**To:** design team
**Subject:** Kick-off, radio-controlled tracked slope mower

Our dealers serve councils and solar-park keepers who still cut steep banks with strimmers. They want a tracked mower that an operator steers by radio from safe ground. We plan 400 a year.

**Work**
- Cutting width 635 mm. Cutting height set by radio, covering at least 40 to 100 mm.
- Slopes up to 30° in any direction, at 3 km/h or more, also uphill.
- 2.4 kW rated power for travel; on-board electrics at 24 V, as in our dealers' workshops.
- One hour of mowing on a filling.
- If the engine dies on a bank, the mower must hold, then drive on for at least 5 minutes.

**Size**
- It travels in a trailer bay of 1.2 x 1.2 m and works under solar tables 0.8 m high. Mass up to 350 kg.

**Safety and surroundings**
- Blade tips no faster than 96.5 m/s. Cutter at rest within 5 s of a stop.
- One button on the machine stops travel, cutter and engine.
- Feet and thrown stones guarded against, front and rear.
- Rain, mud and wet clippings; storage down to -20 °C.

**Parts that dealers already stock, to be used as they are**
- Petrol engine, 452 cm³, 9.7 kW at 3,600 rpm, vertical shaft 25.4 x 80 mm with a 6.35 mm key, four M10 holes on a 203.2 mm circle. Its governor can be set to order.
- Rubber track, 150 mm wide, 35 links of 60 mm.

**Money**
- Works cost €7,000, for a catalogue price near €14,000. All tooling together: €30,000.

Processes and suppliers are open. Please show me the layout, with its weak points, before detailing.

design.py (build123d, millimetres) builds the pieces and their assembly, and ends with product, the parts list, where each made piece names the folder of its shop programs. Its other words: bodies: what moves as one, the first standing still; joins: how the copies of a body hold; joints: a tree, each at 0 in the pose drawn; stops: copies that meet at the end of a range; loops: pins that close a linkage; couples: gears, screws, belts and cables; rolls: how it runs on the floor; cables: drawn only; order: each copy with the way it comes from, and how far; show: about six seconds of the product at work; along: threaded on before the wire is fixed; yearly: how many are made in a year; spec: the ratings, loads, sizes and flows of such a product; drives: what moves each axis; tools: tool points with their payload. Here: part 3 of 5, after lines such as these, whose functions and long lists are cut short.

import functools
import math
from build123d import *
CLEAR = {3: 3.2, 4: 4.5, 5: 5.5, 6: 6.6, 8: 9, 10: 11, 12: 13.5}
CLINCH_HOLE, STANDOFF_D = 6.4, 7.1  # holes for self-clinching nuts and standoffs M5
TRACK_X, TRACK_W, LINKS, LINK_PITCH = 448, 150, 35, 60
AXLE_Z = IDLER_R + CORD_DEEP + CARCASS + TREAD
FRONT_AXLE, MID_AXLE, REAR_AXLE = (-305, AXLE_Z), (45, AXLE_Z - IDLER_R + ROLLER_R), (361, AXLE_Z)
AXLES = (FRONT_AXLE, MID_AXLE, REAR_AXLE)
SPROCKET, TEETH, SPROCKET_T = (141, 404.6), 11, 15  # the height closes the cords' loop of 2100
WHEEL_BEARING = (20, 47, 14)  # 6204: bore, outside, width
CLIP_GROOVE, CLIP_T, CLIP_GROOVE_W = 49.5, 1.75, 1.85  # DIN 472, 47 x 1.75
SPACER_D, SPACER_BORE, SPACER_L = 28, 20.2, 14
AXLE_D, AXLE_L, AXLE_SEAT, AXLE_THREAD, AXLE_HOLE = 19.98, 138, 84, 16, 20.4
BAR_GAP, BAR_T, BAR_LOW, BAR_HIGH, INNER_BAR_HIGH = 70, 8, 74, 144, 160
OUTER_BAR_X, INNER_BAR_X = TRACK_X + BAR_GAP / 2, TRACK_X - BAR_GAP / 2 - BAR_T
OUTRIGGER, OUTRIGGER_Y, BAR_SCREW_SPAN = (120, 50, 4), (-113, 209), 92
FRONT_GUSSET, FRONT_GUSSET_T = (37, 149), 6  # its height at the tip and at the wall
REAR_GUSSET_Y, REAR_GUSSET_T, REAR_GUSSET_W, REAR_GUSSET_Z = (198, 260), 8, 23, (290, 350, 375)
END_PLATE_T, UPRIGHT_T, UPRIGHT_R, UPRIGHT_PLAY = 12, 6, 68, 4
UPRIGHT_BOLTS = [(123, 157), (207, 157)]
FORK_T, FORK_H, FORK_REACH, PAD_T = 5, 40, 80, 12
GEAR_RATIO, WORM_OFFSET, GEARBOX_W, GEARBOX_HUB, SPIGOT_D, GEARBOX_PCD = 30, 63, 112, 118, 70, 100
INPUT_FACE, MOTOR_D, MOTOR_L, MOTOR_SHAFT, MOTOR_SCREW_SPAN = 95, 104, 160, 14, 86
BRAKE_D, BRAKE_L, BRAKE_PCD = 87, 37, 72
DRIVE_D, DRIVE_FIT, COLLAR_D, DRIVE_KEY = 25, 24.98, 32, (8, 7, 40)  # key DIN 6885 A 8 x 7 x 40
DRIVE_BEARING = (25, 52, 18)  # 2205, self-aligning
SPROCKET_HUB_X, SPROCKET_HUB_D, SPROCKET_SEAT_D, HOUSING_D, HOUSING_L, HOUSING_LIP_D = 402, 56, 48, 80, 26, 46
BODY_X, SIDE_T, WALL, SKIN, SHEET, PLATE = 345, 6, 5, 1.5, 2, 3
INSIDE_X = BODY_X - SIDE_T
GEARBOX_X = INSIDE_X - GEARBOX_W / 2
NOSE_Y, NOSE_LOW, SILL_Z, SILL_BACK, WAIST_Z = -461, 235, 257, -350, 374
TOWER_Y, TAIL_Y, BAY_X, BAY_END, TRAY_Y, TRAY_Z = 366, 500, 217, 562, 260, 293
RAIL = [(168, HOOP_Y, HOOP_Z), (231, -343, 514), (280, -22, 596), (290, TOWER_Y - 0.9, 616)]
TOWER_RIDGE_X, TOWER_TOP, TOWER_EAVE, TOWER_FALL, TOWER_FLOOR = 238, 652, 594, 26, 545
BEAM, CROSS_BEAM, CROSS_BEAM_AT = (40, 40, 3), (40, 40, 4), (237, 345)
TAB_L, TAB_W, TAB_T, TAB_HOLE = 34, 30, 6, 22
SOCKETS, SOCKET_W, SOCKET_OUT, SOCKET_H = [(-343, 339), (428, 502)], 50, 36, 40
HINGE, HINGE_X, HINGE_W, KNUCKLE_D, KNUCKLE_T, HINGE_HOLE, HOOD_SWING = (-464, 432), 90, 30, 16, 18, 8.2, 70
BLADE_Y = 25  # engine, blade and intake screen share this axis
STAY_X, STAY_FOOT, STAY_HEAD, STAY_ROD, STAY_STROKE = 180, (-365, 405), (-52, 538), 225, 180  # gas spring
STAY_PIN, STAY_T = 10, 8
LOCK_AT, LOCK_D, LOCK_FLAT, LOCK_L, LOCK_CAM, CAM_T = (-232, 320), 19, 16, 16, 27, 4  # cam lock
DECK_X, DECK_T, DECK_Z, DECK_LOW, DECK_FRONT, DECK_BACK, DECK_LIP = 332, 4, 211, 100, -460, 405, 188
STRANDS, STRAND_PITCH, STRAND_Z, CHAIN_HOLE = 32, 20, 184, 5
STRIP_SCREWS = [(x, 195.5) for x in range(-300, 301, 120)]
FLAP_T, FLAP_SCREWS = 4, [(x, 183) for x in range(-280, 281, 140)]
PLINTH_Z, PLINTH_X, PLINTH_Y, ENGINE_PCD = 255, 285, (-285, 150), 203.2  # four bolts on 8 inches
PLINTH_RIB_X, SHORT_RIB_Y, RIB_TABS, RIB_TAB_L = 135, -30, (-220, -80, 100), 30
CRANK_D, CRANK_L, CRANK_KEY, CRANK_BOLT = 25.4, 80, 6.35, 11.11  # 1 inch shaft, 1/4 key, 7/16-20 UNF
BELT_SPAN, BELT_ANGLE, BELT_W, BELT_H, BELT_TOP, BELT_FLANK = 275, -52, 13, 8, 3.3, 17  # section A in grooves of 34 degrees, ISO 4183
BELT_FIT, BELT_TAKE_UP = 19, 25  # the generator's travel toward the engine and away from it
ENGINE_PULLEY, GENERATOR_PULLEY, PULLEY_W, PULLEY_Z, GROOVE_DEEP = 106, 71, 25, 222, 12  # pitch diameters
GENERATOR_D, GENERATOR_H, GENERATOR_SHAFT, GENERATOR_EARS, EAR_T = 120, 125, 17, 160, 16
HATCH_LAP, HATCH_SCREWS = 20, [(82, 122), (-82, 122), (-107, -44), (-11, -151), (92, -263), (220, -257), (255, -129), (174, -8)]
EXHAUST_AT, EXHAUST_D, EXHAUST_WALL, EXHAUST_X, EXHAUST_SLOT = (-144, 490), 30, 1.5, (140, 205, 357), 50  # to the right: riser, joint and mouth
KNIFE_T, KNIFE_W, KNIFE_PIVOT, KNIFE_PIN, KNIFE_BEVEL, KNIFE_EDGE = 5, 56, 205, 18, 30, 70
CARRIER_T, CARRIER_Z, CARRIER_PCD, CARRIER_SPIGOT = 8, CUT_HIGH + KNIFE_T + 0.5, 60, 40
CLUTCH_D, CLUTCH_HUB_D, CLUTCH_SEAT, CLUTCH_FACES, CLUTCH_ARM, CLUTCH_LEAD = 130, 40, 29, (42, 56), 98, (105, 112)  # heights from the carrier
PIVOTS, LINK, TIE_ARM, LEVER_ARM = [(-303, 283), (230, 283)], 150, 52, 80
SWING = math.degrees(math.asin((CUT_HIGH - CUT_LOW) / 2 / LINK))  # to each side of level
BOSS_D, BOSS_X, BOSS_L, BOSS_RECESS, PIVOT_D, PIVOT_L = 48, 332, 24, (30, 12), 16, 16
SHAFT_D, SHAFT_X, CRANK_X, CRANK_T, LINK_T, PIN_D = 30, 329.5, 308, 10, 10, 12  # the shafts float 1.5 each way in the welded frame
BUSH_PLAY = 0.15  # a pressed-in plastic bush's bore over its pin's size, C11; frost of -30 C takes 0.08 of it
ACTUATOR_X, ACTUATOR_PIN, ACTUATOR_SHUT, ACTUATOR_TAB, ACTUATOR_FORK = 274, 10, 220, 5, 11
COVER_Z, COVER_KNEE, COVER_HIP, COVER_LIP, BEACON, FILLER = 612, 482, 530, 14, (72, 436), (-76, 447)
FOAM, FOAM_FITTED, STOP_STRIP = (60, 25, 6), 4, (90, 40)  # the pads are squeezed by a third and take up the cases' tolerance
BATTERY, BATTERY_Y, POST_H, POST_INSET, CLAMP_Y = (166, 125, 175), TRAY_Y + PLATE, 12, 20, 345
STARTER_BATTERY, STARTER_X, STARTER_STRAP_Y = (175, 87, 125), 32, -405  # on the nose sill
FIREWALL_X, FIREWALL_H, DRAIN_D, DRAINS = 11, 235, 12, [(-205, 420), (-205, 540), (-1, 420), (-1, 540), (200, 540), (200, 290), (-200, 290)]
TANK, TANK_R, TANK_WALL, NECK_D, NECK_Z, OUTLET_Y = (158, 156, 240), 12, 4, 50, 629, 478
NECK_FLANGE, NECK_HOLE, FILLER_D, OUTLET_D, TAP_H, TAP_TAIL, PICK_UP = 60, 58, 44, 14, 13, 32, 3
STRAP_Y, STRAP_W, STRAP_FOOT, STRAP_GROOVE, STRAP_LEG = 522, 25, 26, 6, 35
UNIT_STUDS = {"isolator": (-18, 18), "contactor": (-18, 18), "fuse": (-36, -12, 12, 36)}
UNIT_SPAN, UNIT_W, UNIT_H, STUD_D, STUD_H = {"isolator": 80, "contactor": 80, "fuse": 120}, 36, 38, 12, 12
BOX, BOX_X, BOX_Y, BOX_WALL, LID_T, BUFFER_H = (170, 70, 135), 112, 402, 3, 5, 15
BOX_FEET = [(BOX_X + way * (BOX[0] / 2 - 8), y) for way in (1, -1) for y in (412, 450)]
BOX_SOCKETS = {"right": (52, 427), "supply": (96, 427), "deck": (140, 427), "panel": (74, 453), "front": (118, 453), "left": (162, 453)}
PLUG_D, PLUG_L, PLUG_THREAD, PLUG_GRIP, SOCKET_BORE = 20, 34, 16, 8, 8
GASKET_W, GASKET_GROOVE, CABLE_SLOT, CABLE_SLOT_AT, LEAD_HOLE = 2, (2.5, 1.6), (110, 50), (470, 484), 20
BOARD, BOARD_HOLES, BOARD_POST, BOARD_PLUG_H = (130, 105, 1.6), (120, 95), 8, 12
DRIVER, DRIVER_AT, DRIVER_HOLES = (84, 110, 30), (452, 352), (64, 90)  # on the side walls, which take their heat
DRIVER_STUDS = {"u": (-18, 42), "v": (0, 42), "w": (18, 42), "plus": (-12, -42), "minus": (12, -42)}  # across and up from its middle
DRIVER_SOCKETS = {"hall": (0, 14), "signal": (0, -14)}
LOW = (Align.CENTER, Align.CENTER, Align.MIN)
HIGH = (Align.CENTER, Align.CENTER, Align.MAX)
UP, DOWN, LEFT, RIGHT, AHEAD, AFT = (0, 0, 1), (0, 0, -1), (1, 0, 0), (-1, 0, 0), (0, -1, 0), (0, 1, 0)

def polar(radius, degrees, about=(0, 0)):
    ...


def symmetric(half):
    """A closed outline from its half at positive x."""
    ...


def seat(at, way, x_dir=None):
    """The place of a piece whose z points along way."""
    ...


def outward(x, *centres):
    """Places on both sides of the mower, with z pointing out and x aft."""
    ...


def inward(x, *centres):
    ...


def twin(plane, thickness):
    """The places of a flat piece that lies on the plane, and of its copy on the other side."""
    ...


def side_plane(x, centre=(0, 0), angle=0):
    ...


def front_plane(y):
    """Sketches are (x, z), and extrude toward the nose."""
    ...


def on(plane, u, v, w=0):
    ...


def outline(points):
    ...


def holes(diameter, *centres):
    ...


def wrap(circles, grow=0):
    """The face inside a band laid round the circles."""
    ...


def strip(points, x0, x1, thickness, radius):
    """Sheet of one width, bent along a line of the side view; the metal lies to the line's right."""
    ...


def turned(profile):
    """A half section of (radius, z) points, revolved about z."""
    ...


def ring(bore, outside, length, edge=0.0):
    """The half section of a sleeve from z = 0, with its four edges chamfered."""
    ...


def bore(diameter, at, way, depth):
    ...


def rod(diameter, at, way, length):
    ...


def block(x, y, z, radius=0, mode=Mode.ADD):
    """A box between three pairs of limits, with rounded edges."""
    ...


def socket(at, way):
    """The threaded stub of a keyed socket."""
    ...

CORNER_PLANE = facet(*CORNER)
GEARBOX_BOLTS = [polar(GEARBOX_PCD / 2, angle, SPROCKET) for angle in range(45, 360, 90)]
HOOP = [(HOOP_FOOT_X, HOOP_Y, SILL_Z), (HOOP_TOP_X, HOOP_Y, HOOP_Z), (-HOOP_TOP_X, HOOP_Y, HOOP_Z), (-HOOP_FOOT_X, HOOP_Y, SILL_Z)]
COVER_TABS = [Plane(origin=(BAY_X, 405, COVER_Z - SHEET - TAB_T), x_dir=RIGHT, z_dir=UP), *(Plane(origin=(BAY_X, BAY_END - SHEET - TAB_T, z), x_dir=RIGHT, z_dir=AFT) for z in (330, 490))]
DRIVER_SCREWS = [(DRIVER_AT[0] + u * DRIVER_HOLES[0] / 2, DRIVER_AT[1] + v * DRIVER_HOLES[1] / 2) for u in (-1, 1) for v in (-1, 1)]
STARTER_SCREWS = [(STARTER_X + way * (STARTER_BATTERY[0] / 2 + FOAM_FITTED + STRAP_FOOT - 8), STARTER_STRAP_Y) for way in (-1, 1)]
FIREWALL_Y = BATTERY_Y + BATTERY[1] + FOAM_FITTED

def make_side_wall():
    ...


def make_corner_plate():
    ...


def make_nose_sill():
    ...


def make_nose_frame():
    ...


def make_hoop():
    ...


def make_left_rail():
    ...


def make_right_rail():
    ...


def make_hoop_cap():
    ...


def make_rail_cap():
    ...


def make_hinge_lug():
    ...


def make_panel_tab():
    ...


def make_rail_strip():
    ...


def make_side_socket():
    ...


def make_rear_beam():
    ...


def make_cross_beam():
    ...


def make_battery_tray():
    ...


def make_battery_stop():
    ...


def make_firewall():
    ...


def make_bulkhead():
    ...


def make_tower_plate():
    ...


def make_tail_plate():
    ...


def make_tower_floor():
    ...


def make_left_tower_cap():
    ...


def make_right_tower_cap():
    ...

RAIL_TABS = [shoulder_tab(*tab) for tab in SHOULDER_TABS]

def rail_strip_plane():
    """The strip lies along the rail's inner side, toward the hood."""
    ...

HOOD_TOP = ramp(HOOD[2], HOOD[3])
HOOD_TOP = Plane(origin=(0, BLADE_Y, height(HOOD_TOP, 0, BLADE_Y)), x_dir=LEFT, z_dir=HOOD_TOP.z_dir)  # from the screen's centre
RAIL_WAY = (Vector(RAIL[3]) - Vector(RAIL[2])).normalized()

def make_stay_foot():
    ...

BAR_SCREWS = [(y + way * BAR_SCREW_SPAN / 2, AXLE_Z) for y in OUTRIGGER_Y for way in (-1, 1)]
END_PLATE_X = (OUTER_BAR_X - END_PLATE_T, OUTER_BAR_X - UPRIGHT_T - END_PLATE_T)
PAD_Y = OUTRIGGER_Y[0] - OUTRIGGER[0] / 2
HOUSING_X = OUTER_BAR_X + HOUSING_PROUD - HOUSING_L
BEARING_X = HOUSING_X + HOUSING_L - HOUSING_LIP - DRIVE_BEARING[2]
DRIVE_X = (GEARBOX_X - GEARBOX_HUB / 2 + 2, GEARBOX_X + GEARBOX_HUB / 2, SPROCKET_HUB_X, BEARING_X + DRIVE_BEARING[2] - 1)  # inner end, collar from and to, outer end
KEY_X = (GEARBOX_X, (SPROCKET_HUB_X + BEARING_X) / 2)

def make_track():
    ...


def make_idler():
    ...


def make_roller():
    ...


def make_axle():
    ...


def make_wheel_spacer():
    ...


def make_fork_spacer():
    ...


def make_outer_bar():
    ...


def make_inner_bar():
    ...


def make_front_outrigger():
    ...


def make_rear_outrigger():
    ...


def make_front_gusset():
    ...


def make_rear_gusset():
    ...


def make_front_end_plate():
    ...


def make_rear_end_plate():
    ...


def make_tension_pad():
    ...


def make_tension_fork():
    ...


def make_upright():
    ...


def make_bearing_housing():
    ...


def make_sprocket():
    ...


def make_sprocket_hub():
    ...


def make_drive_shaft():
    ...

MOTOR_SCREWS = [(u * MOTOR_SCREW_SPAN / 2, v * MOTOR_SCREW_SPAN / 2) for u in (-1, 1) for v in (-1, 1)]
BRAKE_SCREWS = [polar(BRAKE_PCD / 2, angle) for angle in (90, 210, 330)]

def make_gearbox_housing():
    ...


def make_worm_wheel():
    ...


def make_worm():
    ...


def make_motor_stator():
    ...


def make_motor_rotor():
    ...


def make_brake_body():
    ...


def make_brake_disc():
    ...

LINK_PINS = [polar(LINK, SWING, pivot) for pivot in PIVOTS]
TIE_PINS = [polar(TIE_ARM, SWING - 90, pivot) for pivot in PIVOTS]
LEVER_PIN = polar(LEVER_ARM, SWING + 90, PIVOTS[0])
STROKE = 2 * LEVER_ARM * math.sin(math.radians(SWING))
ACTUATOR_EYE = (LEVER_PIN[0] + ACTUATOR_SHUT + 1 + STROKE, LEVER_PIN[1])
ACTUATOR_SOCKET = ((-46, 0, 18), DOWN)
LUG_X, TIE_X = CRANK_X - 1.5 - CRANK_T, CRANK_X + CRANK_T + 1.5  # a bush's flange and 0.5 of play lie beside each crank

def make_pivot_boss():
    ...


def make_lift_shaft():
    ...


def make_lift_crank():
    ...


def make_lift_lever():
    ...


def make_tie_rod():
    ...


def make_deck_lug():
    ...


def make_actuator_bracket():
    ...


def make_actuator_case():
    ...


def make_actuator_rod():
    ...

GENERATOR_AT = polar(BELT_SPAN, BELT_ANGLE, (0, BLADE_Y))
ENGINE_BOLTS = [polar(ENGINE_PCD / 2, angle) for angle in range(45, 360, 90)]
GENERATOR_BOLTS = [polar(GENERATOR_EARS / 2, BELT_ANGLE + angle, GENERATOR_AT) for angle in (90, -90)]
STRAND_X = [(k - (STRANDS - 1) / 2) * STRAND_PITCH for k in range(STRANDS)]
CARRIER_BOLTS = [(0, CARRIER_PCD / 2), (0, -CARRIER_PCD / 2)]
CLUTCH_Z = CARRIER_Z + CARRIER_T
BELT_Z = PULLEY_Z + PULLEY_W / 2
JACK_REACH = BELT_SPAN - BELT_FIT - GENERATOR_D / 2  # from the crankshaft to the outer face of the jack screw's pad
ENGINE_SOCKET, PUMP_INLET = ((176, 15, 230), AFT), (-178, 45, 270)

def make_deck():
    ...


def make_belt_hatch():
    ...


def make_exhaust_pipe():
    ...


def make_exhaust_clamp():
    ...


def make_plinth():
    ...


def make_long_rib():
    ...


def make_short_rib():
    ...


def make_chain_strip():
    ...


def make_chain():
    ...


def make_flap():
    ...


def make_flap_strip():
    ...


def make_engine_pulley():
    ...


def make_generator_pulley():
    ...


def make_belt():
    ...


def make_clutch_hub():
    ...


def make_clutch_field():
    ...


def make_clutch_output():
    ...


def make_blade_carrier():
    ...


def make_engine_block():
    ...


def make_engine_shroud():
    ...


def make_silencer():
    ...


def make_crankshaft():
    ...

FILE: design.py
def make_generator():
    with BuildPart() as generator:  # its ears lie along y
        with BuildSketch():
            add(wrap([(0, 0, GENERATOR_D / 2 - 4), (0, GENERATOR_EARS / 2, 14)]))
            mirror(about=Plane.XZ)
            holes(CLEAR[10], (0, GENERATOR_EARS / 2), (0, -GENERATOR_EARS / 2))
        extrude(amount=EAR_T)
        for way in (1, -1):
            bore(16, (0, way * GENERATOR_EARS / 2, 0), UP, 2)  # room for the bolts' square necks
        turned([(0, 0), (GENERATOR_D / 2, 0), (GENERATOR_D / 2, GENERATOR_H - 24), (GENERATOR_D / 2 - 10, GENERATOR_H), (0, GENERATOR_H)])
        with BuildSketch(Plane.XY.offset(30)):
            with PolarLocations(GENERATOR_D / 2, 20):
                Rectangle(8, 7)  # cooling slots
        extrude(amount=GENERATOR_H - 64, mode=Mode.SUBTRACT)
        bore(22.1, (0, 0, 0), UP, 112)
        bore(81, (0, 0, 29.9), UP, 60.2)
    return generator.part


def make_generator_rotor():
    shoulder, end = PULLEY_Z + PULLEY_W - PLINTH_Z, PULLEY_Z + 1 - PLINTH_Z
    with BuildPart() as rotor:
        turned([(0, end), (GENERATOR_SHAFT / 2 - 0.01, end), (GENERATOR_SHAFT / 2 - 0.01, shoulder), (11, shoulder), (11, 30), (40, 30), (40, 90), (11, 90), (11, 110), (0, 110)])
        block((0, GENERATOR_SHAFT / 2 + 2), (-2.5, 2.5), (end + 2, shoulder - 2))  # the key comes fitted
        bore(6, (0, 0, end), UP, 18)
    return rotor.part


# ---------------------------------------------------------------- rear bay

BATTERY_TOP, BOX_Z, UNIT_Z = TRAY_Z + BATTERY[2], TRAY_Z + BUFFER_H, CROSS_BEAM_AT[1] + CROSS_BEAM[1] / 2
BATTERY_X = [way * (BATTERY[0] + FOAM_FITTED) / 2 for way in (-1, 1)]
TANK_AT = ((FIREWALL_X - BAY_X) / 2, FIREWALL_Y + SHEET + FOAM_FITTED + TANK[1] / 2)
TANK_TOP, CLAMP_Z = TRAY_Z + TANK[2], BATTERY_TOP + FOAM_FITTED
STRAP_Z, STARTER_STRAP_Z = TANK_TOP - STRAP_GROOVE + FOAM_FITTED, SILL_Z + STARTER_BATTERY[2] + FOAM_FITTED
CLAMP_TAB = Plane(origin=(BAY_X, CLAMP_Y, CLAMP_Z - TAB_T), x_dir=RIGHT, z_dir=UP)
STRAP_TABS = [Plane(origin=(x, STRAP_Y, STRAP_Z - STRAP_LEG - TAB_T), x_dir=way, z_dir=UP) for x, way in ((-BAY_X, LEFT), (FIREWALL_X, RIGHT))]
OUTLET = (TANK_AT[0], OUTLET_Y, TANK_TOP)
BOX_FLOOR = Plane(origin=(BOX_X, BOX_Y + BOX_WALL, BOX_Z + BOX[2] / 2), x_dir=RIGHT, z_dir=AFT)  # the wall that carries the board
BOARD_SCREWS = [(u * BOARD_HOLES[0] / 2, v * BOARD_HOLES[1] / 2) for u in (-1, 1) for v in (-1, 1)]
LID_SCREWS = [(u * (BOX[0] / 2 - 8), v * (BOX[2] / 2 - 8)) for u in (-1, 1) for v in (-1, 1)]
BOX_STUBS = [((BOX_X - x, BOX[2] / 2, y - BOX_Y - BOX_WALL), AFT) for x, y in BOX_SOCKETS.values()]
BOX_TAPS = [((BOX_X - x, -BOX[2] / 2, y - BOX_Y - BOX_WALL), AFT) for x, y in BOX_FEET]
DRIVER_TAPS = [(y - DRIVER_AT[0], z - DRIVER_AT[1], 0) for y, z in DRIVER_SCREWS]
DRIVER_STUBS = [((*spot, DRIVER[2]), UP) for spot in DRIVER_SOCKETS.values()]


def battery(width, length, high):
    with BuildPart() as case:
        block((-width / 2, width / 2), (0, length), (0, high), 3)
        for side in (-1, 1):
            rod(14, (side * (width / 2 - POST_INSET), POST_INSET, high), UP, POST_H)  # M6 terminals with their screws
    return case.part


def make_battery():
    return battery(*BATTERY)


def make_starter_battery():
    return battery(*STARTER_BATTERY)


def make_battery_clamp():
    top = CLAMP_Z + PLATE
    with BuildPart() as clamp:
        add(strip([(CLAMP_Y - 19, top + 12), (CLAMP_Y - 19, top), (CLAMP_Y + 15, top)], -BAY_X + 8, BAY_X - 8, PLATE, PLATE))
        with BuildSketch(Plane.XY.offset(top)):
            with Locations(*((side * (BAY_X - TAB_HOLE), CLAMP_Y) for side in (1, -1))):
                SlotCenterToCenter(3, CLEAR[6])
        extrude(amount=-PLATE, mode=Mode.SUBTRACT)
    return clamp.part


def make_foam_pad():
    with BuildPart() as pad:  # hangs from z = 0 and is squeezed by a third
        Box(*FOAM, align=HIGH)
    return pad.part


def tank_body(depth):
    """The tank as moulded, depth under its outside."""
    (x, y), (width, length, _) = TANK_AT, TANK
    half, floor = STRAP_W / 2 + 0.2 + depth * math.tan(math.pi / 8), TANK_TOP - STRAP_GROOVE - depth
    with BuildPart() as body:
        block((x - width / 2 + depth, x + width / 2 - depth), (y - length / 2 + depth, y + length / 2 - depth), (TRAY_Z + depth, TANK_TOP - depth), TANK_R - depth)
        with BuildSketch(side_plane(x, (STRAP_Y, floor))):  # the strap lies in a groove
            outline(symmetric([(half, 0), (half + 2 * STRAP_GROOVE, 2 * STRAP_GROOVE)]))
        extrude(amount=width, both=True, mode=Mode.SUBTRACT)
    return body.part


def make_tank():
    outside, inside = tank_body(0), tank_body(TANK_WALL)
    with BuildPart() as tank:  # tall and narrow, so that the fuel stays over the pick-up on a bank
        add(outside)
        add(inside, mode=Mode.SUBTRACT)
        bore(FILLER_D, (*FILLER, TANK_TOP), DOWN, TANK_WALL)
        bore(OUTLET_D, OUTLET, DOWN, TANK_WALL)
    return tank.part


def make_filler_neck():
    pilot, high = FILLER_D / 2 - 0.1, NECK_Z - TANK_TOP
    with BuildPart() as neck:  # from the flange that is spin-welded to the tank
        turned([(19, -TANK_WALL), (pilot - 0.6, -TANK_WALL), (pilot, 0.6 - TANK_WALL), (pilot, 0), (NECK_FLANGE / 2, 0), (NECK_FLANGE / 2, 4), (NECK_D / 2, 4), (NECK_D / 2, high), (19, high)])
    return neck.part


def make_filler_cap():
    with BuildPart() as cap:  # from the neck's rim
        turned([(0, 8), (33, 8), (36, 5), (36, -14), (NECK_D / 2, -14), (NECK_D / 2, 0), (0, 0)])
        with PolarLocations(38, 12):
            Cylinder(4, 30, mode=Mode.SUBTRACT)
    return cap.part


def make_tank_bush():
    r, inner = OUTLET_D / 2 + 0.25, -TANK_WALL
    with BuildPart() as bush:  # the tap's stem squeezes it by a fifth
        turned([(4.2, inner - 2), (r, inner - 2), (r + 1.5, inner), (r, inner), (r, 0), (10, 0), (10, 2), (4.2, 2)])
    return bush.part


def make_fuel_tap():
    foot = PICK_UP + TANK_WALL - TANK[2]
    with BuildPart() as tap:  # a barb holds it behind the bush; its tube draws from the middle of the floor
        turned([(3, foot), (4, foot), (4, -10), (5, -6), (4.5, -6), (4.5, 2), (11, 2), (11, TAP_H + 9), (0, TAP_H + 9), (0, TAP_H + 4), (3, TAP_H + 4)])
        rod(8, (5, 0, TAP_H), LEFT, TAP_TAIL - 5)
        bore(5.5, (0, 0, TAP_H), LEFT, TAP_TAIL)
        block((-4, 22), (-2, 2), (TAP_H + 8, TAP_H + 15), 1)  # lever
    return tap.part


def hat_strap(inside, high, screw, span):
    """A strap over a case; y runs across the case, from the middle between the feet."""
    half, top = inside / 2 + SKIN, high + SKIN
    with BuildPart() as strap:
        add(strip([(-half - STRAP_FOOT, SKIN), (-half, SKIN), (-half, top), (half, top), (half, SKIN), (half + STRAP_FOOT, SKIN)], -STRAP_W / 2, STRAP_W / 2, SKIN, SKIN))
        with BuildSketch():
            with GridLocations(0, span, 1, 2):
                SlotCenterToCenter(2, CLEAR[screw], rotation=90)
        extrude(amount=SKIN, mode=Mode.SUBTRACT)
    return strap.part


def make_tank_strap():
    return hat_strap(TANK[0] + 4, STRAP_LEG, 6, FIREWALL_X + BAY_X - 2 * TAB_HOLE)


def make_starter_strap():
    return hat_strap(STARTER_BATTERY[0] + 2 * FOAM_FITTED, STARTER_STRAP_Z - SILL_Z, 5, math.dist(*STARTER_SCREWS))


def footed_unit(name):
    """A bought part with two screw feet, and stud terminals on top."""
    span = UNIT_SPAN[name]
    with BuildPart() as unit:
        with BuildSketch():
            SlotCenterToCenter(span, 16)
            holes(CLEAR[5], (span / 2, 0), (-span / 2, 0))
        extrude(amount=SKIN)
        block((10 - span / 2, span / 2 - 10), (-UNIT_W / 2, UNIT_W / 2), (0, UNIT_H), 3)
        for x in UNIT_STUDS[name]:
            rod(STUD_D, (x, 0, UNIT_H), UP, STUD_H)
    return unit.part


def make_contactor():
    return footed_unit("contactor")


def make_main_fuse():
    return footed_unit("fuse")  # a stud for the battery, and one behind each fuse


def make_isolator():
    with BuildPart() as isolator:
        add(footed_unit("isolator"))
        rod(22, (-8, -UNIT_W / 2, UNIT_H / 2), AHEAD, 6)
        block((-11, -5), (-UNIT_W / 2 - 20, -UNIT_W / 2), (UNIT_H / 2 - 16, UNIT_H / 2 + 16), 2)  # key
    return isolator.part


def box_room():
    """The inside of the control box, between the corner posts of its lid screws."""
    with BuildSketch() as room:
        Rectangle(BOX[0] - 2 * BOX_WALL, BOX[2] - 2 * BOX_WALL)
        with Locations(*LID_SCREWS):
            Rectangle(16, 16, mode=Mode.SUBTRACT)
        fillet(room.vertices(), 3)
    return room.sketch


def make_control_box():
    (width, deep, high), room = BOX, box_room()
    with BuildPart() as box:  # from the inside of the wall that carries the board; y is up
        with BuildSketch(Plane.XY.offset(-BOX_WALL)):
            RectangleRounded(width, high, 6)
        extrude(amount=deep)
        extrude(room, amount=deep, mode=Mode.SUBTRACT)
        for spot in BOARD_SCREWS:
            rod(7, (*spot, 0), UP, BOARD_POST)
            bore(3, (*spot, BOARD_POST), DOWN, BOARD_POST)
        for spot in LID_SCREWS:
            bore(4, (*spot, deep - BOX_WALL), DOWN, 14)
        for at, way in BOX_TAPS:
            bore(6, at, way, 14)
        for at, way in BOX_STUBS:
            socket(at, way)
            rod(PLUG_THREAD, at, AHEAD, BOX_WALL + 4)
            bore(SOCKET_BORE, Vector(at) + Vector(way) * PLUG_GRIP, AHEAD, PLUG_GRIP + BOX_WALL + 4)
    return box.part


def rim_band(width):
    """A band along the middle of the box's rim; the lid screws stay outside it."""
    edge = box_room().face().outer_wire()
    return Face(edge.offset_2d((BOX_WALL + width) / 2), [edge.offset_2d((BOX_WALL - width) / 2)])


def make_box_lid():
    groove_face = rim_band(GASKET_GROOVE[0])
    with BuildPart() as lid:
        with BuildSketch():
            RectangleRounded(BOX[0] + 4, BOX[2] + 4, 8)
            holes(CLEAR[4], *LID_SCREWS)
        extrude(amount=LID_T)
        extrude(groove_face, amount=GASKET_GROOVE[1], dir=UP, mode=Mode.SUBTRACT)
    return lid.part


def make_box_gasket():
    face = rim_band(GASKET_W)
    with BuildPart() as gasket:  # the lid squeezes it by a fifth
        extrude(face, amount=GASKET_W, dir=UP)
    return gasket.part


def make_grommet():
    length, width = CABLE_SLOT
    with BuildPart() as grommet:
        for z, high, grow in ((-1, 1, 4), (0, PLATE, 0), (PLATE, 1, 4)):
            with BuildSketch(Plane.XY.offset(z)):
                SlotOverall(length + grow, width + grow, rotation=90)
                SlotOverall(length - 3, width - 3, rotation=90, mode=Mode.SUBTRACT)
            extrude(amount=high)
    return grommet.part


def round_grommet(hole, opening, sheet):
    r, lip = hole / 2, hole / 2 + 2
    with BuildPart() as grommet:  # the sheet lies under z = 0
        turned([(opening / 2, -sheet - 1.5), (lip, -sheet - 1.5), (lip, -sheet), (r, -sheet), (r, 0), (lip, 0), (lip, 1.5), (opening / 2, 1.5)])
    return grommet.part


def make_neck_seal():
    return round_grommet(NECK_HOLE, NECK_D - 1, SHEET)


def make_lead_grommet():
    return round_grommet(LEAD_HOLE, 16, WALL)


def make_plug():
    with BuildPart() as plug:  # its ring screws onto a socket
        turned([(PLUG_THREAD / 2, 0), (PLUG_D / 2, 0), (PLUG_D / 2, 12), (PLUG_D / 2 - 1, 13), (PLUG_D / 2 - 1, PLUG_L), (0, PLUG_L), (0, PLUG_GRIP + 0.5), (PLUG_THREAD / 2, PLUG_GRIP + 0.5)])
    return plug.part


def make_rubber_mount():
    with BuildPart() as mount:
        Cylinder(10, BUFFER_H, align=LOW)
        rod(6, (0, 0, 0), DOWN, 12)
        bore(6, (0, 0, BUFFER_H), DOWN, 8)
    return mount.part


def make_motor_driver():
    with BuildPart() as driver:  # potted, on a flat base that passes its heat to the wall
        with BuildSketch():
            RectangleRounded(*DRIVER[:2], 4)
        extrude(amount=DRIVER[2])
        for spot in DRIVER_STUDS.values():
            rod(STUD_D, (*spot, DRIVER[2]), UP, STUD_H)
        for stub in DRIVER_STUBS:
            socket(*stub)
        for at in DRIVER_TAPS:
            bore(6, at, UP, 13)
    return driver.part


def make_control_board():
    with BuildPart() as board:
        with BuildSketch():
            Rectangle(*BOARD[:2])
            holes(CLEAR[3], *BOARD_SCREWS)
        extrude(amount=BOARD[2])
    return board.part


def panel_unit(front, depth):
    """A unit for a 22 mm panel hole: the half section of what stands on the panel, and its threaded barrel behind."""
    with BuildPart() as unit:
        turned([(0, -depth), (10, -depth), (10, -14), (11, -14), (11, 0), *front])
    return unit.part


def make_beacon():
    guard = [point for z in (16, 27, 38) for point in ((33, z), (39, z), (39, z + 2), (33, z + 2))]
    return panel_unit([(36, 0), (36, 10), (33, 10), *guard, (33, 44), (29, 50), (0, 53)], 16)


def make_stop_body():
    return panel_unit([(30, 0), (30, 1), (15, 1), (15, 11), (9.1, 11), (9.1, 4), (0, 4)], 42)


def make_stop_head():
    with BuildPart() as head:
        turned([(0, 9), (9, 9), (9, 20), (20, 20), (20, 30), (15, 37), (0, 39)])
    return head.part


def make_key_switch():
    with BuildPart() as switch:
        add(panel_unit([(15, 0), (15, 6), (12, 10), (0, 10)], 40))
        block((-1.2, 1.2), (-10, 10), (10, 30), 1)
    return switch.part


def make_light_switch():
    return panel_unit([(13, 0), (13, 2), (10, 3), (8, 3), (8, 5), (0, 5)], 24)


def make_hour_meter():
    return panel_unit([(24, 0), (24, 8), (22, 10), (20, 10), (20, 9), (0, 9)], 22)


def make_receiver():
    return panel_unit([(26, 0), (26, 14), (22, 20), (6, 20), (5, 34), (0, 35)], 20)


def make_panel_nut():
    return nut(22, 27, 4)


def make_lock_barrel():
    with BuildPart() as barrel:  # its flats face y
        Cylinder(LOCK_D / 2, LOCK_L, align=HIGH)
        Box(LOCK_D, LOCK_FLAT, 2 * LOCK_L, mode=Mode.INTERSECT)
        Cylinder(11.5, 2.5, align=LOW)
        Cylinder(6.55, 3 * LOCK_L, mode=Mode.SUBTRACT)
    return barrel.part


def make_lock_plug():
    with BuildPart() as plug:
        rod(13, (0, 0, 2.5), DOWN, LOCK_L + 2.7)
        block((-1.2, 1.2), (-4, 4), (-6, 3), mode=Mode.SUBTRACT)
        block((-3.5, 3.5), (-3.5, 3.5), (-LOCK_L - CAM_T - 0.1, -LOCK_L))  # the square that turns the cam
        bore(4, (0, 0, -LOCK_L - CAM_T - 0.1), UP, 10)
    return plug.part


def make_lock_cam():
    with BuildPart() as cam:
        with BuildSketch():
            add(wrap([(0, 0, 10), (LOCK_CAM - 8, 0, 8)]))
            Rectangle(7.1, 7.1, mode=Mode.SUBTRACT)
        extrude(amount=CAM_T)
    return cam.part


def make_lock_nut():
    return nut(LOCK_D, 22, 3)


STAY_WAY = Vector(0, *STAY_HEAD) - Vector(0, *STAY_FOOT)
STAY_OPEN = math.dist(STAY_FOOT, tuple(Vector(*HINGE) + (Vector(*STAY_HEAD) - Vector(*HINGE)).rotate(Axis.Z, HOOD_SWING))[:2])


def stay_eye(z, way):
    """A flat eye at z, with its pin along x and its neck toward way."""
    rod(18, (-5, 0, z), LEFT, 10)
    block((-5, 5), (-6, 6), sorted((z, z + way * 21)))
    bore(STAY_PIN + 0.1, (-5, 0, z), LEFT, 10)


def make_stay_tube():
    stop = STAY_OPEN - STAY_ROD
    with BuildPart() as tube:  # gas spring 8/18, along -z from its eye
        rod(18, (0, 0, -20), DOWN, stop)
        stay_eye(0, -1)
        bore(8.1, (0, 0, -stop), DOWN, 20)
        bore(14.1, (0, 0, -stop), UP, STAY_STROKE + 6)  # the piston stops at this chamber's end
    return tube.part


def make_stay_rod():
    with BuildPart() as piston:  # along z from its eye; it points down, which keeps the seal oiled
        rod(8, (0, 0, 20), UP, STAY_ROD - 20)
        rod(14, (0, 0, STAY_ROD), UP, 6)
        stay_eye(0, 1)
    return piston.part


# ---------------------------------------------------------------- standard parts


def shank(diameter, length, start=0):
    r = diameter / 2
    turned([(0, start), (0, start - length), (r - 0.6, start - length), (r, start + 0.6 - length), (r, start)])


def hexagon(flats, low, high, mode=Mode.ADD):
    with BuildSketch(Plane.XY.offset(low)) as section:
        RegularPolygon(flats / 2, 6, major_radius=False)
    extrude(section.sketch, amount=high - low, mode=mode)


@functools.cache
def button_screw(diameter, length):
    """ISO 7380."""
    head, high, socket = {4: (7.6, 2.2, 2.5), 5: (9.5, 2.75, 3), 6: (10.5, 3.3, 4), 10: (17.5, 5.5, 6)}[diameter]
    with BuildPart() as screw:
        with BuildSketch(Plane.XZ):
            with BuildLine():
                Polyline((0.21 * head + 0.3, high), (0, high), (0, 0), (head / 2, 0), (head / 2, 0.15 * high))
                ThreePointArc((head / 2, 0.15 * high), (0.39 * head, 0.68 * high), (0.21 * head + 0.3, high))
            make_face()
        revolve(axis=Axis.Z)
        shank(diameter, length)
        hexagon(socket, 0.35 * high, high, Mode.SUBTRACT)
    return screw.part

@functools.cache
def cap_screw(diameter, length):
    """ISO 4762."""
    head, socket = {3: (5.5, 2.5), 4: (7, 3), 6: (10, 5)}[diameter]
    with BuildPart() as screw:
        Cylinder(head / 2, diameter, align=LOW)
        shank(diameter, length)
        hexagon(socket, 0.45 * diameter, diameter, Mode.SUBTRACT)
    return screw.part


@functools.cache
def hex_bolt(diameter, length, flange=0):
    """ISO 4017, or with a flange DIN 6921."""
    flats, high = {6: (10, 4), 8: (13, 5.3), 10: (16, 6.4), CRANK_BOLT: (16, 7), 12: (18, 7.5)}[diameter]
    with BuildPart() as bolt:
        hexagon(flats, 0, high + 2.5 * bool(flange))
        if flange:
            turned([(0, 0), (flange / 2, 0), (flange / 2, 1.2), (flats / 2, 2.5), (0, 2.5)])
        shank(diameter, length)
    return bolt.part


@functools.cache
def shoulder_screw(diameter, length, thread, tail, head, high):
    """ISO 7379."""
    with BuildPart() as screw:
        Cylinder(head / 2, high, align=LOW)
        Cylinder(diameter / 2 - 0.02, length, align=HIGH)
        shank(thread, tail, -length)
        hexagon(diameter / 2, 0.3 * high, high, Mode.SUBTRACT)
    return screw.part


@functools.cache
def nut(diameter, flats, high, collar=0):
    """A hexagon nut; with a collar, ISO 7040."""
    with BuildPart() as hex_nut:
        hexagon(flats, 0, high)
        if collar:
            turned([(0, high), (0.47 * flats, high), (0.47 * flats, high + 0.7 * collar), (0.4 * flats, high + collar), (0, high + collar)])
        bore(diameter, (0, 0, 0), UP, high + collar)
    return hex_nut.part


@functools.cache
def sleeve(bore_d, outside, length):
    """A washer, a spacer or a bearing's ring."""
    with BuildPart() as tube:
        turned(ring(bore_d, outside, length))
    return tube.part


def bearing_ring(size, inner):
    bore_d, outside, width = size
    race = bore_d + 0.32 * (outside - bore_d)
    return sleeve(bore_d, race, width) if inner else sleeve(race + 0.1, outside, width)


@functools.cache
def flanged_bush(pin_d, length):
    """Its flange seats on z = 0."""
    r, inner = pin_d / 2, (pin_d + BUSH_PLAY) / 2
    with BuildPart() as bush:
        turned([(inner, 1), (inner, 1 - length), (r + 0.6, 1 - length), (r + 1, 1.8 - length), (r + 1, 0), (r + 4, 0), (r + 4, 1)])
    return bush.part


def make_carriage_bolt():
    with BuildPart() as bolt:  # DIN 603
        turned([(0, 0), (12, 0), (12, 1), (9, 3.3), (5, 4.6), (0, 5)])
        Box(10, 10, 6, align=HIGH)
        shank(10, 35)
    return bolt.part


def make_flange_nut():
    with BuildPart() as flange_nut:  # DIN 6923
        hexagon(15, 0, 10)
        turned([(0, 0), (10.9, 0), (10.9, 1.5), (7.4, 3), (0, 3)])
        bore(10, (0, 0, 0), UP, 10)
    return flange_nut.part


def make_circlip():
    with BuildPart() as clip:  # DIN 472
        with BuildSketch():
            Circle(CLIP_GROOVE / 2)
            holes(CLIP_GROOVE - 7, (0, -0.9))
            with Locations((0, -CLIP_GROOVE / 2)):
                Rectangle(7.3, 12, mode=Mode.SUBTRACT)
        extrude(amount=CLIP_T)
    return clip.part


def make_drive_key():
    with BuildPart() as key:
        with BuildSketch(Plane.YZ.offset(DRIVE_D / 2 - 4)):
            SlotOverall(DRIVE_KEY[2], DRIVE_KEY[0], rotation=90)
        extrude(amount=DRIVE_KEY[1])
    return key.part


def make_clinch_nut():
    with BuildPart() as clinch:
        turned([(2.5, -0.9), (CLINCH_HOLE / 2, -0.9), (CLINCH_HOLE / 2, 0), (4.35, 0), (4.35, 2), (2.5, 2)])
    return clinch.part


# ---------------------------------------------------------------- places


def flats(x, thickness, *centres, angle=0):
    """Places of a flat piece that stands along the mower from x outward: all on the left, then all on the right."""
    pairs = [twin(side_plane(x, centre, angle), thickness) for centre in centres or [(0, 0)]]
    return [pair[side] for side in (0, 1) for pair in pairs]


def facing(y, way, spots):
    """Places at (x, z) of a face across the mower."""
    return [seat((x, y, z), way) for x, z in spots]


def lying(z, way, spots):
    return [seat((x, y, z), way) for x, y in spots]


def upon(plane, w, spots, flip=0):
    return [Location(plane) * Pos(*spot, w) * Rot(flip, 0, 0) for spot in spots]


def on_axles(*ranges):
    """Places on all six axles, so far out from the track's middle."""
    return [place for offset in ranges for place in outward(TRACK_X + offset, *AXLES)]


WHEEL_SEATS = (-SPACER_L / 2 - WHEEL_BEARING[2], SPACER_L / 2)
MOTORS = [seat((side * GEARBOX_X, SPROCKET[0] + INPUT_FACE, SPROCKET[1] + WORM_OFFSET), AFT, LEFT) for side in (1, -1)]
TENSION_Y = FRONT_AXLE[0] + FORK_REACH + 7.5  # under the head that pushes the fork
LOCK = seat(on(HOOD_TOP, *LOCK_AT), HOOD_TOP.z_dir, HOOD_TOP.y_dir)
ENGINE, ACTUATOR = Pos(0, BLADE_Y, PLINTH_Z), seat((ACTUATOR_X, *ACTUATOR_EYE), AHEAD, DOWN)
GENERATOR = Location((*GENERATOR_AT, PLINTH_Z), (0, 0, BELT_ANGLE))
CARRIER = Pos(0, BLADE_Y, CARRIER_Z)
HOOP_WAY = (Vector(HOOP[1]) - Vector(HOOP[0])).normalized()
CLUTCH, JACK = Pos(0, BLADE_Y, CLUTCH_Z), Location((0, BLADE_Y, PLINTH_Z + 14), (0, 0, BELT_ANGLE)) * seat((0, 0, 0), RIGHT, AFT)
DRIVERS = [seat((side * INSIDE_X, *DRIVER_AT), (-side, 0, 0), (0, -side, 0)) for side in (1, -1)]
STOP_Z, STOP_X = TRAY_Z + STOP_STRIP[1] / 2, BATTERY_X[1] + BATTERY[0] / 2 + FOAM_FITTED
PADDED_STOPS = [  # z points away from the case
    *outward(STOP_X, (BATTERY_Y + 5 + STOP_STRIP[0] / 2, STOP_Z)), seat((BATTERY_X[1], FIREWALL_Y, STOP_Z), AFT, LEFT),
    *(Pos(TANK_AT[0], 0, 0) * place for place in outward(TANK[0] / 2 + FOAM_FITTED, (TANK_AT[1], STOP_Z))),
    seat((STARTER_X, SILL_BACK - STARTER_BATTERY[1] - FOAM_FITTED, SILL_Z + STOP_STRIP[1] / 2), AHEAD, LEFT)]
BARE_STOPS = [seat((TANK_AT[0], TANK_AT[1] + TANK[1] / 2, STOP_Z), AFT, LEFT), seat((STARTER_X, SILL_BACK, SILL_Z - 4), AFT, LEFT)]
FOAM_SEATS = [
    *(Pos(x, CLAMP_Y, CLAMP_Z) for x in BATTERY_X), *(Pos(TANK_AT[0] + way * 33, STRAP_Y, STRAP_Z) for way in (-1, 1)), *(Pos(STARTER_X + way * 45, STARTER_STRAP_Y, STARTER_STRAP_Z) for way in (-1, 1)),
    *PADDED_STOPS, seat((BATTERY_X[0], FIREWALL_Y, STOP_Z), AFT, LEFT), seat((TANK_AT[0], FIREWALL_Y + SHEET, STOP_Z + 20), AHEAD, LEFT),
    seat((-FOAM_FITTED / 2, BATTERY_Y + BATTERY[1] / 2, STOP_Z + 60), RIGHT, AFT),
    *(seat((STARTER_X + way * (STARTER_BATTERY[0] / 2 + FOAM_FITTED), STARTER_STRAP_Y, SILL_Z + 40), (way, 0, 0), UP) for way in (-1, 1))]
PLUG_SEATS = [*(Location(BOX_FLOOR) * seat(*stub) for stub in BOX_STUBS), *(driver * seat(*stub) for driver in DRIVERS for stub in DRIVER_STUBS), ENGINE * seat(*ENGINE_SOCKET), ACTUATOR * seat(*ACTUATOR_SOCKET)]
KNIVES = [CARRIER * Rot(0, 0, turn) * Pos(KNIFE_PIVOT, 0, 0) for turn in (0, 180)]

if __name__ == "__main__":
    assembly = Compound(children=[
        *[place * make_side_wall() for place in flats(INSIDE_X, SIDE_T)],  # Side wall
        *[place * make_corner_plate() for place in twin(CORNER_PLANE.offset(-SHEET), SHEET)],  # Corner plate
        Pos() * make_nose_sill(),  # Nose sill-1
        Location(front_plane(NOSE_Y + WALL)) * make_nose_frame(),  # Nose frame-1
        Pos() * make_hoop(),  # Bumper hoop-1
        *[place * make_hoop_cap() for place in twin(Plane(origin=Vector(HOOP[0]) + HOOP_WAY * 8.5, z_dir=HOOP_WAY), SHEET)],  # Hoop cap
        *[place * make_rail_cap() for place in twin(Plane(origin=RAIL[3], z_dir=-RAIL_WAY), SHEET)],  # Rail cap
        Pos() * make_left_rail(),  # Left rail-1
        Pos() * make_right_rail(),  # Right rail-1
        *[place * make_hinge_lug() for x in (HINGE_X - HINGE_W / 2, HINGE_X + HINGE_W / 2 - WALL) for place in flats(x, WALL, HINGE)],  # Hinge lug
        *[place * make_panel_tab() for place in [place for tab in [*RAIL_TABS, *COVER_TABS, CLAMP_TAB] for place in twin(tab, TAB_T)] + list(map(Location, STRAP_TABS))],  # Panel tab
        *[place * make_rail_strip() for place in twin(rail_strip_plane(), PLATE)],  # Rail strip
        *[seat((side * BODY_X, *spot), (side, 0, 0), DOWN) * make_side_socket() for side in (1, -1) for spot in SOCKETS],  # Side socket
        *[place * make_pivot_boss() for place in outward(BOSS_X, *PIVOTS)],  # Pivot boss
        Pos(0, TAIL_Y - BEAM[0] / 2, TRAY_Z - PLATE - BEAM[1] / 2) * make_rear_beam(),  # Rear beam-1
        Pos(0, *CROSS_BEAM_AT) * make_cross_beam(),  # Cross beam-1
        Pos() * make_battery_tray(),  # Battery tray-1
        *[place * make_battery_stop() for place in PADDED_STOPS + BARE_STOPS],  # Battery stop
        Pos() * make_firewall(),  # Firewall-1
        *[place * make_bulkhead() for place in flats(BAY_X, PLATE)],  # Bulkhead
        *[place * make_tower_plate() for place in twin(front_plane(TOWER_Y + WALL), WALL)],  # Tower plate
        *[place * make_tail_plate() for place in twin(front_plane(TAIL_Y), PLATE)],  # Tail plate
        *[place * make_tower_floor() for place in twin(Plane(origin=(BAY_X + PLATE, TOWER_Y, TOWER_FLOOR - SHEET)), SHEET)],  # Tower floor
        Pos() * make_left_tower_cap(),  # Left tower cap-1
        Pos() * make_right_tower_cap(),  # Right tower cap-1
        *[place * make_front_outrigger() for place in outward(BODY_X, (OUTRIGGER_Y[0], AXLE_Z))],  # Front outrigger
        *[place * make_rear_outrigger() for place in outward(BODY_X, (OUTRIGGER_Y[1], AXLE_Z))],  # Rear outrigger
        *[place * make_inner_bar() for place in flats(INNER_BAR_X, BAR_T)],  # Inner bar
        *[place * make_front_gusset() for place in twin(front_plane(OUTRIGGER_Y[0] + FRONT_GUSSET_T / 2), FRONT_GUSSET_T)],  # Front gusset
        *[place * make_rear_gusset() for y in REAR_GUSSET_Y for place in twin(front_plane(y + REAR_GUSSET_T / 2), REAR_GUSSET_T)],  # Rear gusset
        *[place * make_front_end_plate() for place in flats(END_PLATE_X[0], END_PLATE_T)],  # Front end plate
        *[place * make_rear_end_plate() for place in flats(END_PLATE_X[1], END_PLATE_T)],  # Rear end plate
        *[place * make_tension_pad() for place in [*(seat((x, PAD_Y, AXLE_Z), AHEAD, LEFT) for x in (TRACK_X, -TRACK_X)), JACK * Pos(0, 0, -JACK_REACH)]],  # Tension pad
        Location(side_plane(STAY_X + 6)) * make_stay_foot(),  # Stay foot-1
        Pos() * make_actuator_bracket(),  # Actuator bracket-1

        *[place * make_track() for place in (Pos(TRACK_X, 0, 0), Pos(-TRACK_X, 0, 0))],  # Track
        *[place * make_idler() for place in outward(TRACK_X, FRONT_AXLE, REAR_AXLE)],  # Idler
        *[place * make_roller() for place in outward(TRACK_X, MID_AXLE)],  # Roller
        *[place * bearing_ring(WHEEL_BEARING, False) for place in on_axles(*WHEEL_SEATS)],  # Wheel bearing outer
        *[place * bearing_ring(WHEEL_BEARING, True) for place in on_axles(*WHEEL_SEATS)],  # Wheel bearing inner
        *[place * make_circlip() for place in on_axles(-WHEEL_SEATS[0])],  # Circlip
        *[place * make_wheel_spacer() for place in on_axles(-SPACER_L / 2) + outward(TRACK_X - BAR_GAP / 2, *AXLES[1:]) + inward(OUTER_BAR_X, *AXLES[1:])],  # Wheel spacer
        *[place * make_fork_spacer() for place in outward(TRACK_X - BAR_GAP / 2 + FORK_T, FRONT_AXLE) + inward(OUTER_BAR_X - FORK_T, FRONT_AXLE)],  # Fork spacer
        *[place * make_axle() for place in on_axles(0)],  # Axle
        *[place * sleeve(17, 30, 3) for place in inward(INNER_BAR_X, *AXLES) + outward(OUTER_BAR_X + BAR_T, *AXLES)],  # Axle washer
        *[place * nut(AXLE_THREAD, 24, 14.8, 4.8) for place in inward(INNER_BAR_X - 3, *AXLES) + outward(OUTER_BAR_X + BAR_T + 3, *AXLES)],  # Axle nut
        *[seat((x, *FRONT_AXLE), AFT, UP) * make_tension_fork() for x in (TRACK_X, -TRACK_X)],  # Tension fork
        *[seat((x, TENSION_Y, AXLE_Z), AHEAD) * hex_bolt(12, 60) for x in (TRACK_X, -TRACK_X)],  # Tension screw
        *[place * Pos(0, 0, PAD_T) * nut(12, 18, 6) for place in [*(seat((x, PAD_Y, AXLE_Z), AHEAD) for x in (TRACK_X, -TRACK_X)), JACK * Pos(0, 0, -JACK_REACH)]],  # Jam nut
        *[place * make_outer_bar() for place in flats(OUTER_BAR_X, BAR_T)],  # Outer bar
        *[place * sleeve(10.5, 20, 2) for place in outward(OUTER_BAR_X + BAR_T, *BAR_SCREWS)],  # Bar washer
        *[place * button_screw(10, 30) for place in outward(OUTER_BAR_X + BAR_T + 2, *BAR_SCREWS)],  # Bar screw
        *[place * make_upright() for place in flats(OUTER_BAR_X - UPRIGHT_T, UPRIGHT_T)],  # Upright
        *[place * sleeve(8.4, 21, 4) for place in outward(OUTER_BAR_X, *UPRIGHT_BOLTS)],  # Upright washer
        *[place * hex_bolt(8, 20, 18) for place in outward(OUTER_BAR_X + 4, *UPRIGHT_BOLTS)],  # Upright bolt
        *[place * make_bearing_housing() for place in outward(HOUSING_X, SPROCKET)],  # Bearing housing
        *[place * bearing_ring(DRIVE_BEARING, False) for place in outward(BEARING_X, SPROCKET)],  # Drive bearing outer
        *[place * bearing_ring(DRIVE_BEARING, True) for place in outward(BEARING_X, SPROCKET)],  # Drive bearing inner
        *[place * make_sprocket() for place in flats(TRACK_X - SPROCKET_T / 2, SPROCKET_T, SPROCKET)],  # Sprocket
        *[place * make_sprocket_hub() for place in outward(SPROCKET_HUB_X, SPROCKET)],  # Sprocket hub
        *[place * make_drive_shaft() for place in outward(DRIVE_X[0], SPROCKET)],  # Drive shaft
        *[place * make_drive_key() for x in KEY_X for place in outward(x, SPROCKET)],  # Drive key
        *[place * sleeve(9, 30, 3) for place in inward(DRIVE_X[0] - 2, SPROCKET) + outward(DRIVE_X[3] + 1, SPROCKET)],  # Shaft washer
        *[place * hex_bolt(8, 20, 18) for place in inward(DRIVE_X[0] - 5, SPROCKET) + outward(DRIVE_X[3] + 4, SPROCKET)],  # Shaft bolt
        *[Pos(x, *SPROCKET) * make_gearbox_housing() for x in (GEARBOX_X, -GEARBOX_X)],  # Gearbox housing
        *[place * make_worm_wheel() for place in outward(GEARBOX_X, SPROCKET)],  # Worm wheel
        *[place * make_worm() for place in MOTORS],  # Worm
        *[place * hex_bolt(10, 20) for place in outward(BODY_X, *GEARBOX_BOLTS)],  # Gearbox bolt
        *[place * make_motor_stator() for place in MOTORS],  # Motor stator
        *[place * make_motor_rotor() for place in MOTORS],  # Motor rotor
        *[place * Pos(*spot, 10) * cap_screw(6, 20) for place in MOTORS for spot in MOTOR_SCREWS],  # Motor screw
        *[place * Pos(0, 0, MOTOR_L) * make_brake_body() for place in MOTORS],  # Brake body
        *[place * Pos(0, 0, MOTOR_L) * make_brake_disc() for place in MOTORS],  # Brake disc
        *[place * Pos(*spot, MOTOR_L + BRAKE_L) * cap_screw(4, 45) for place in MOTORS for spot in BRAKE_SCREWS],  # Brake screw

        *[seat((0, *pivot), LEFT) * make_lift_shaft() for pivot in PIVOTS],  # Lift shaft
        *[place * make_lift_crank() for place in flats(CRANK_X, CRANK_T, *PIVOTS, angle=SWING)],  # Lift crank
        Location(side_plane(ACTUATOR_X - ACTUATOR_TAB / 2, PIVOTS[0], SWING)) * make_lift_lever(),  # Lift lever-1
        *[place * flanged_bush(PIVOT_D, 12) for place in inward(BOSS_X, *PIVOTS)],  # Pivot bush
        *[place * shoulder_screw(PIVOT_D, PIVOT_L, 12, 18, 24, 11) for place in outward(SHAFT_X + PIVOT_L, *PIVOTS)],  # Pivot screw
        *[place * make_tie_rod() for place in flats(TIE_X, LINK_T, TIE_PINS[0])],  # Tie rod
        *[place * flanged_bush(PIN_D, 9) for place in outward(CRANK_X + CRANK_T, *TIE_PINS) + outward(LUG_X + CRANK_T, *LINK_PINS)],  # Link bush
        *[place * shoulder_screw(PIN_D, 12, 10, 10, 18, 9) for place in inward(TIE_X - 12, *TIE_PINS) + inward(CRANK_X - 12, *LINK_PINS)],  # Link screw
        ACTUATOR * make_actuator_case(),  # Actuator case-1
        ACTUATOR * Pos(0, 0, 1 + STROKE) * make_actuator_rod(),  # Actuator rod-1
        *[seat((ACTUATOR_X - 15, *eye), RIGHT) * shoulder_screw(ACTUATOR_PIN, 30, 8, 13, 16, 7) for eye in (ACTUATOR_EYE, LEVER_PIN)],  # Actuator pin
        *[seat((ACTUATOR_X + 15, *eye), LEFT) * nut(8, 13, 6.8, 2.4) for eye in (ACTUATOR_EYE, LEVER_PIN)],  # Actuator nut

        Pos() * make_deck(),  # Deck-1
        Pos() * make_plinth(),  # Engine plinth-1
        Location(side_plane(-PLINTH_RIB_X - WALL / 2)) * make_long_rib(),  # Long rib-1
        Location(side_plane(PLINTH_RIB_X - WALL / 2)) * make_short_rib(),  # Short rib-1
        Pos(*CLUTCH_LEAD, PLINTH_Z) * make_lead_grommet(),  # Lead grommet-1
        Pos(0, 0, DECK_Z - DECK_T - PLATE) * make_belt_hatch(),  # Belt hatch-1
        *[place * button_screw(5, 10) for place in lying(DECK_Z - DECK_T - PLATE, DOWN, [*HATCH_SCREWS, (-CLUTCH_ARM, BLADE_Y)])],  # Hatch screw
        *[place * make_clinch_nut() for place in lying(DECK_Z, UP, HATCH_SCREWS)],  # Clinch nut
        seat((-EXHAUST_X[1], *EXHAUST_AT), RIGHT) * make_exhaust_pipe(),  # Exhaust pipe-1
        seat((-EXHAUST_X[1], *EXHAUST_AT), RIGHT, AFT) * make_exhaust_clamp(),  # Exhaust clamp-1
        *[place * make_deck_lug() for place in flats(LUG_X, CRANK_T, *LINK_PINS)],  # Deck lug
        Location(front_plane(DECK_FRONT)) * make_chain_strip(),  # Chain strip-1
        *[Location((x, DECK_FRONT - SHEET / 2, STRAND_Z - CHAIN_HOLE / 2 + 0.3), (0, 0, 90)) * make_chain() for x in STRAND_X],  # Chain
        *[place * button_screw(6, 16) for place in facing(DECK_FRONT - SHEET, AHEAD, STRIP_SCREWS)],  # Strip screw
        *[place * nut(6, 10, 5.2, 1.8) for place in facing(DECK_FRONT + DECK_T, AFT, STRIP_SCREWS) + facing(DECK_BACK - DECK_T, AHEAD, FLAP_SCREWS)],  # Deck nut
        Location(front_plane(DECK_BACK + FLAP_T)) * make_flap(),  # Rear flap-1
        Location(front_plane(DECK_BACK + FLAP_T + PLATE)) * make_flap_strip(),  # Flap strip-1
        *[place * button_screw(6, 20) for place in facing(DECK_BACK + FLAP_T + PLATE, AFT, FLAP_SCREWS)],  # Flap screw
        ENGINE * make_engine_block(),  # Engine block-1
        ENGINE * make_engine_shroud(),  # Engine shroud-1
        ENGINE * make_silencer(),  # Silencer-1
        ENGINE * make_crankshaft(),  # Crankshaft-1
        *[ENGINE * place * hex_bolt(10, 25) for place in lying(-WALL, DOWN, ENGINE_BOLTS)],  # Engine bolt
        Pos(0, BLADE_Y, PULLEY_Z) * make_engine_pulley(),  # Engine pulley-1
        GENERATOR * make_generator(),  # Generator stator-1
        GENERATOR * make_generator_rotor(),  # Generator rotor-1
        *[seat((*spot, PLINTH_Z - WALL), DOWN, (*polar(1, BELT_ANGLE), 0)) * make_carriage_bolt() for spot in GENERATOR_BOLTS],  # Generator bolt
        *[place * make_flange_nut() for place in lying(PLINTH_Z + EAR_T, UP, GENERATOR_BOLTS)],  # Generator nut
        JACK * Pos(0, 0, 65 - JACK_REACH - BELT_FIT) * hex_bolt(12, 65),  # Jack screw-1
        GENERATOR * Pos(0, 0, PULLEY_Z - PLINTH_Z) * make_generator_pulley(),  # Generator pulley-1
        seat((*GENERATOR_AT, PULLEY_Z), DOWN) * sleeve(6.4, 25, 4),  # Pulley washer-1
        seat((*GENERATOR_AT, PULLEY_Z - 4), DOWN) * hex_bolt(6, 20),  # Pulley bolt-1
        Location((0, BLADE_Y, BELT_Z), (0, 0, BELT_ANGLE)) * make_belt(),  # Belt-1
        CLUTCH * make_clutch_hub(),  # Clutch hub-1
        CLUTCH * make_clutch_field(),  # Clutch field-1
        CLUTCH * make_clutch_output(),  # Clutch output-1
        CARRIER * make_blade_carrier(),  # Blade carrier-1
        CLUTCH * seat((0, 0, CLUTCH_SEAT), DOWN) * hex_bolt(CRANK_BOLT, 38, 27),  # Blade bolt-1
        *[CARRIER * place * hex_bolt(8, 20, 18) for place in lying(0, DOWN, CARRIER_BOLTS)],  # Carrier bolt
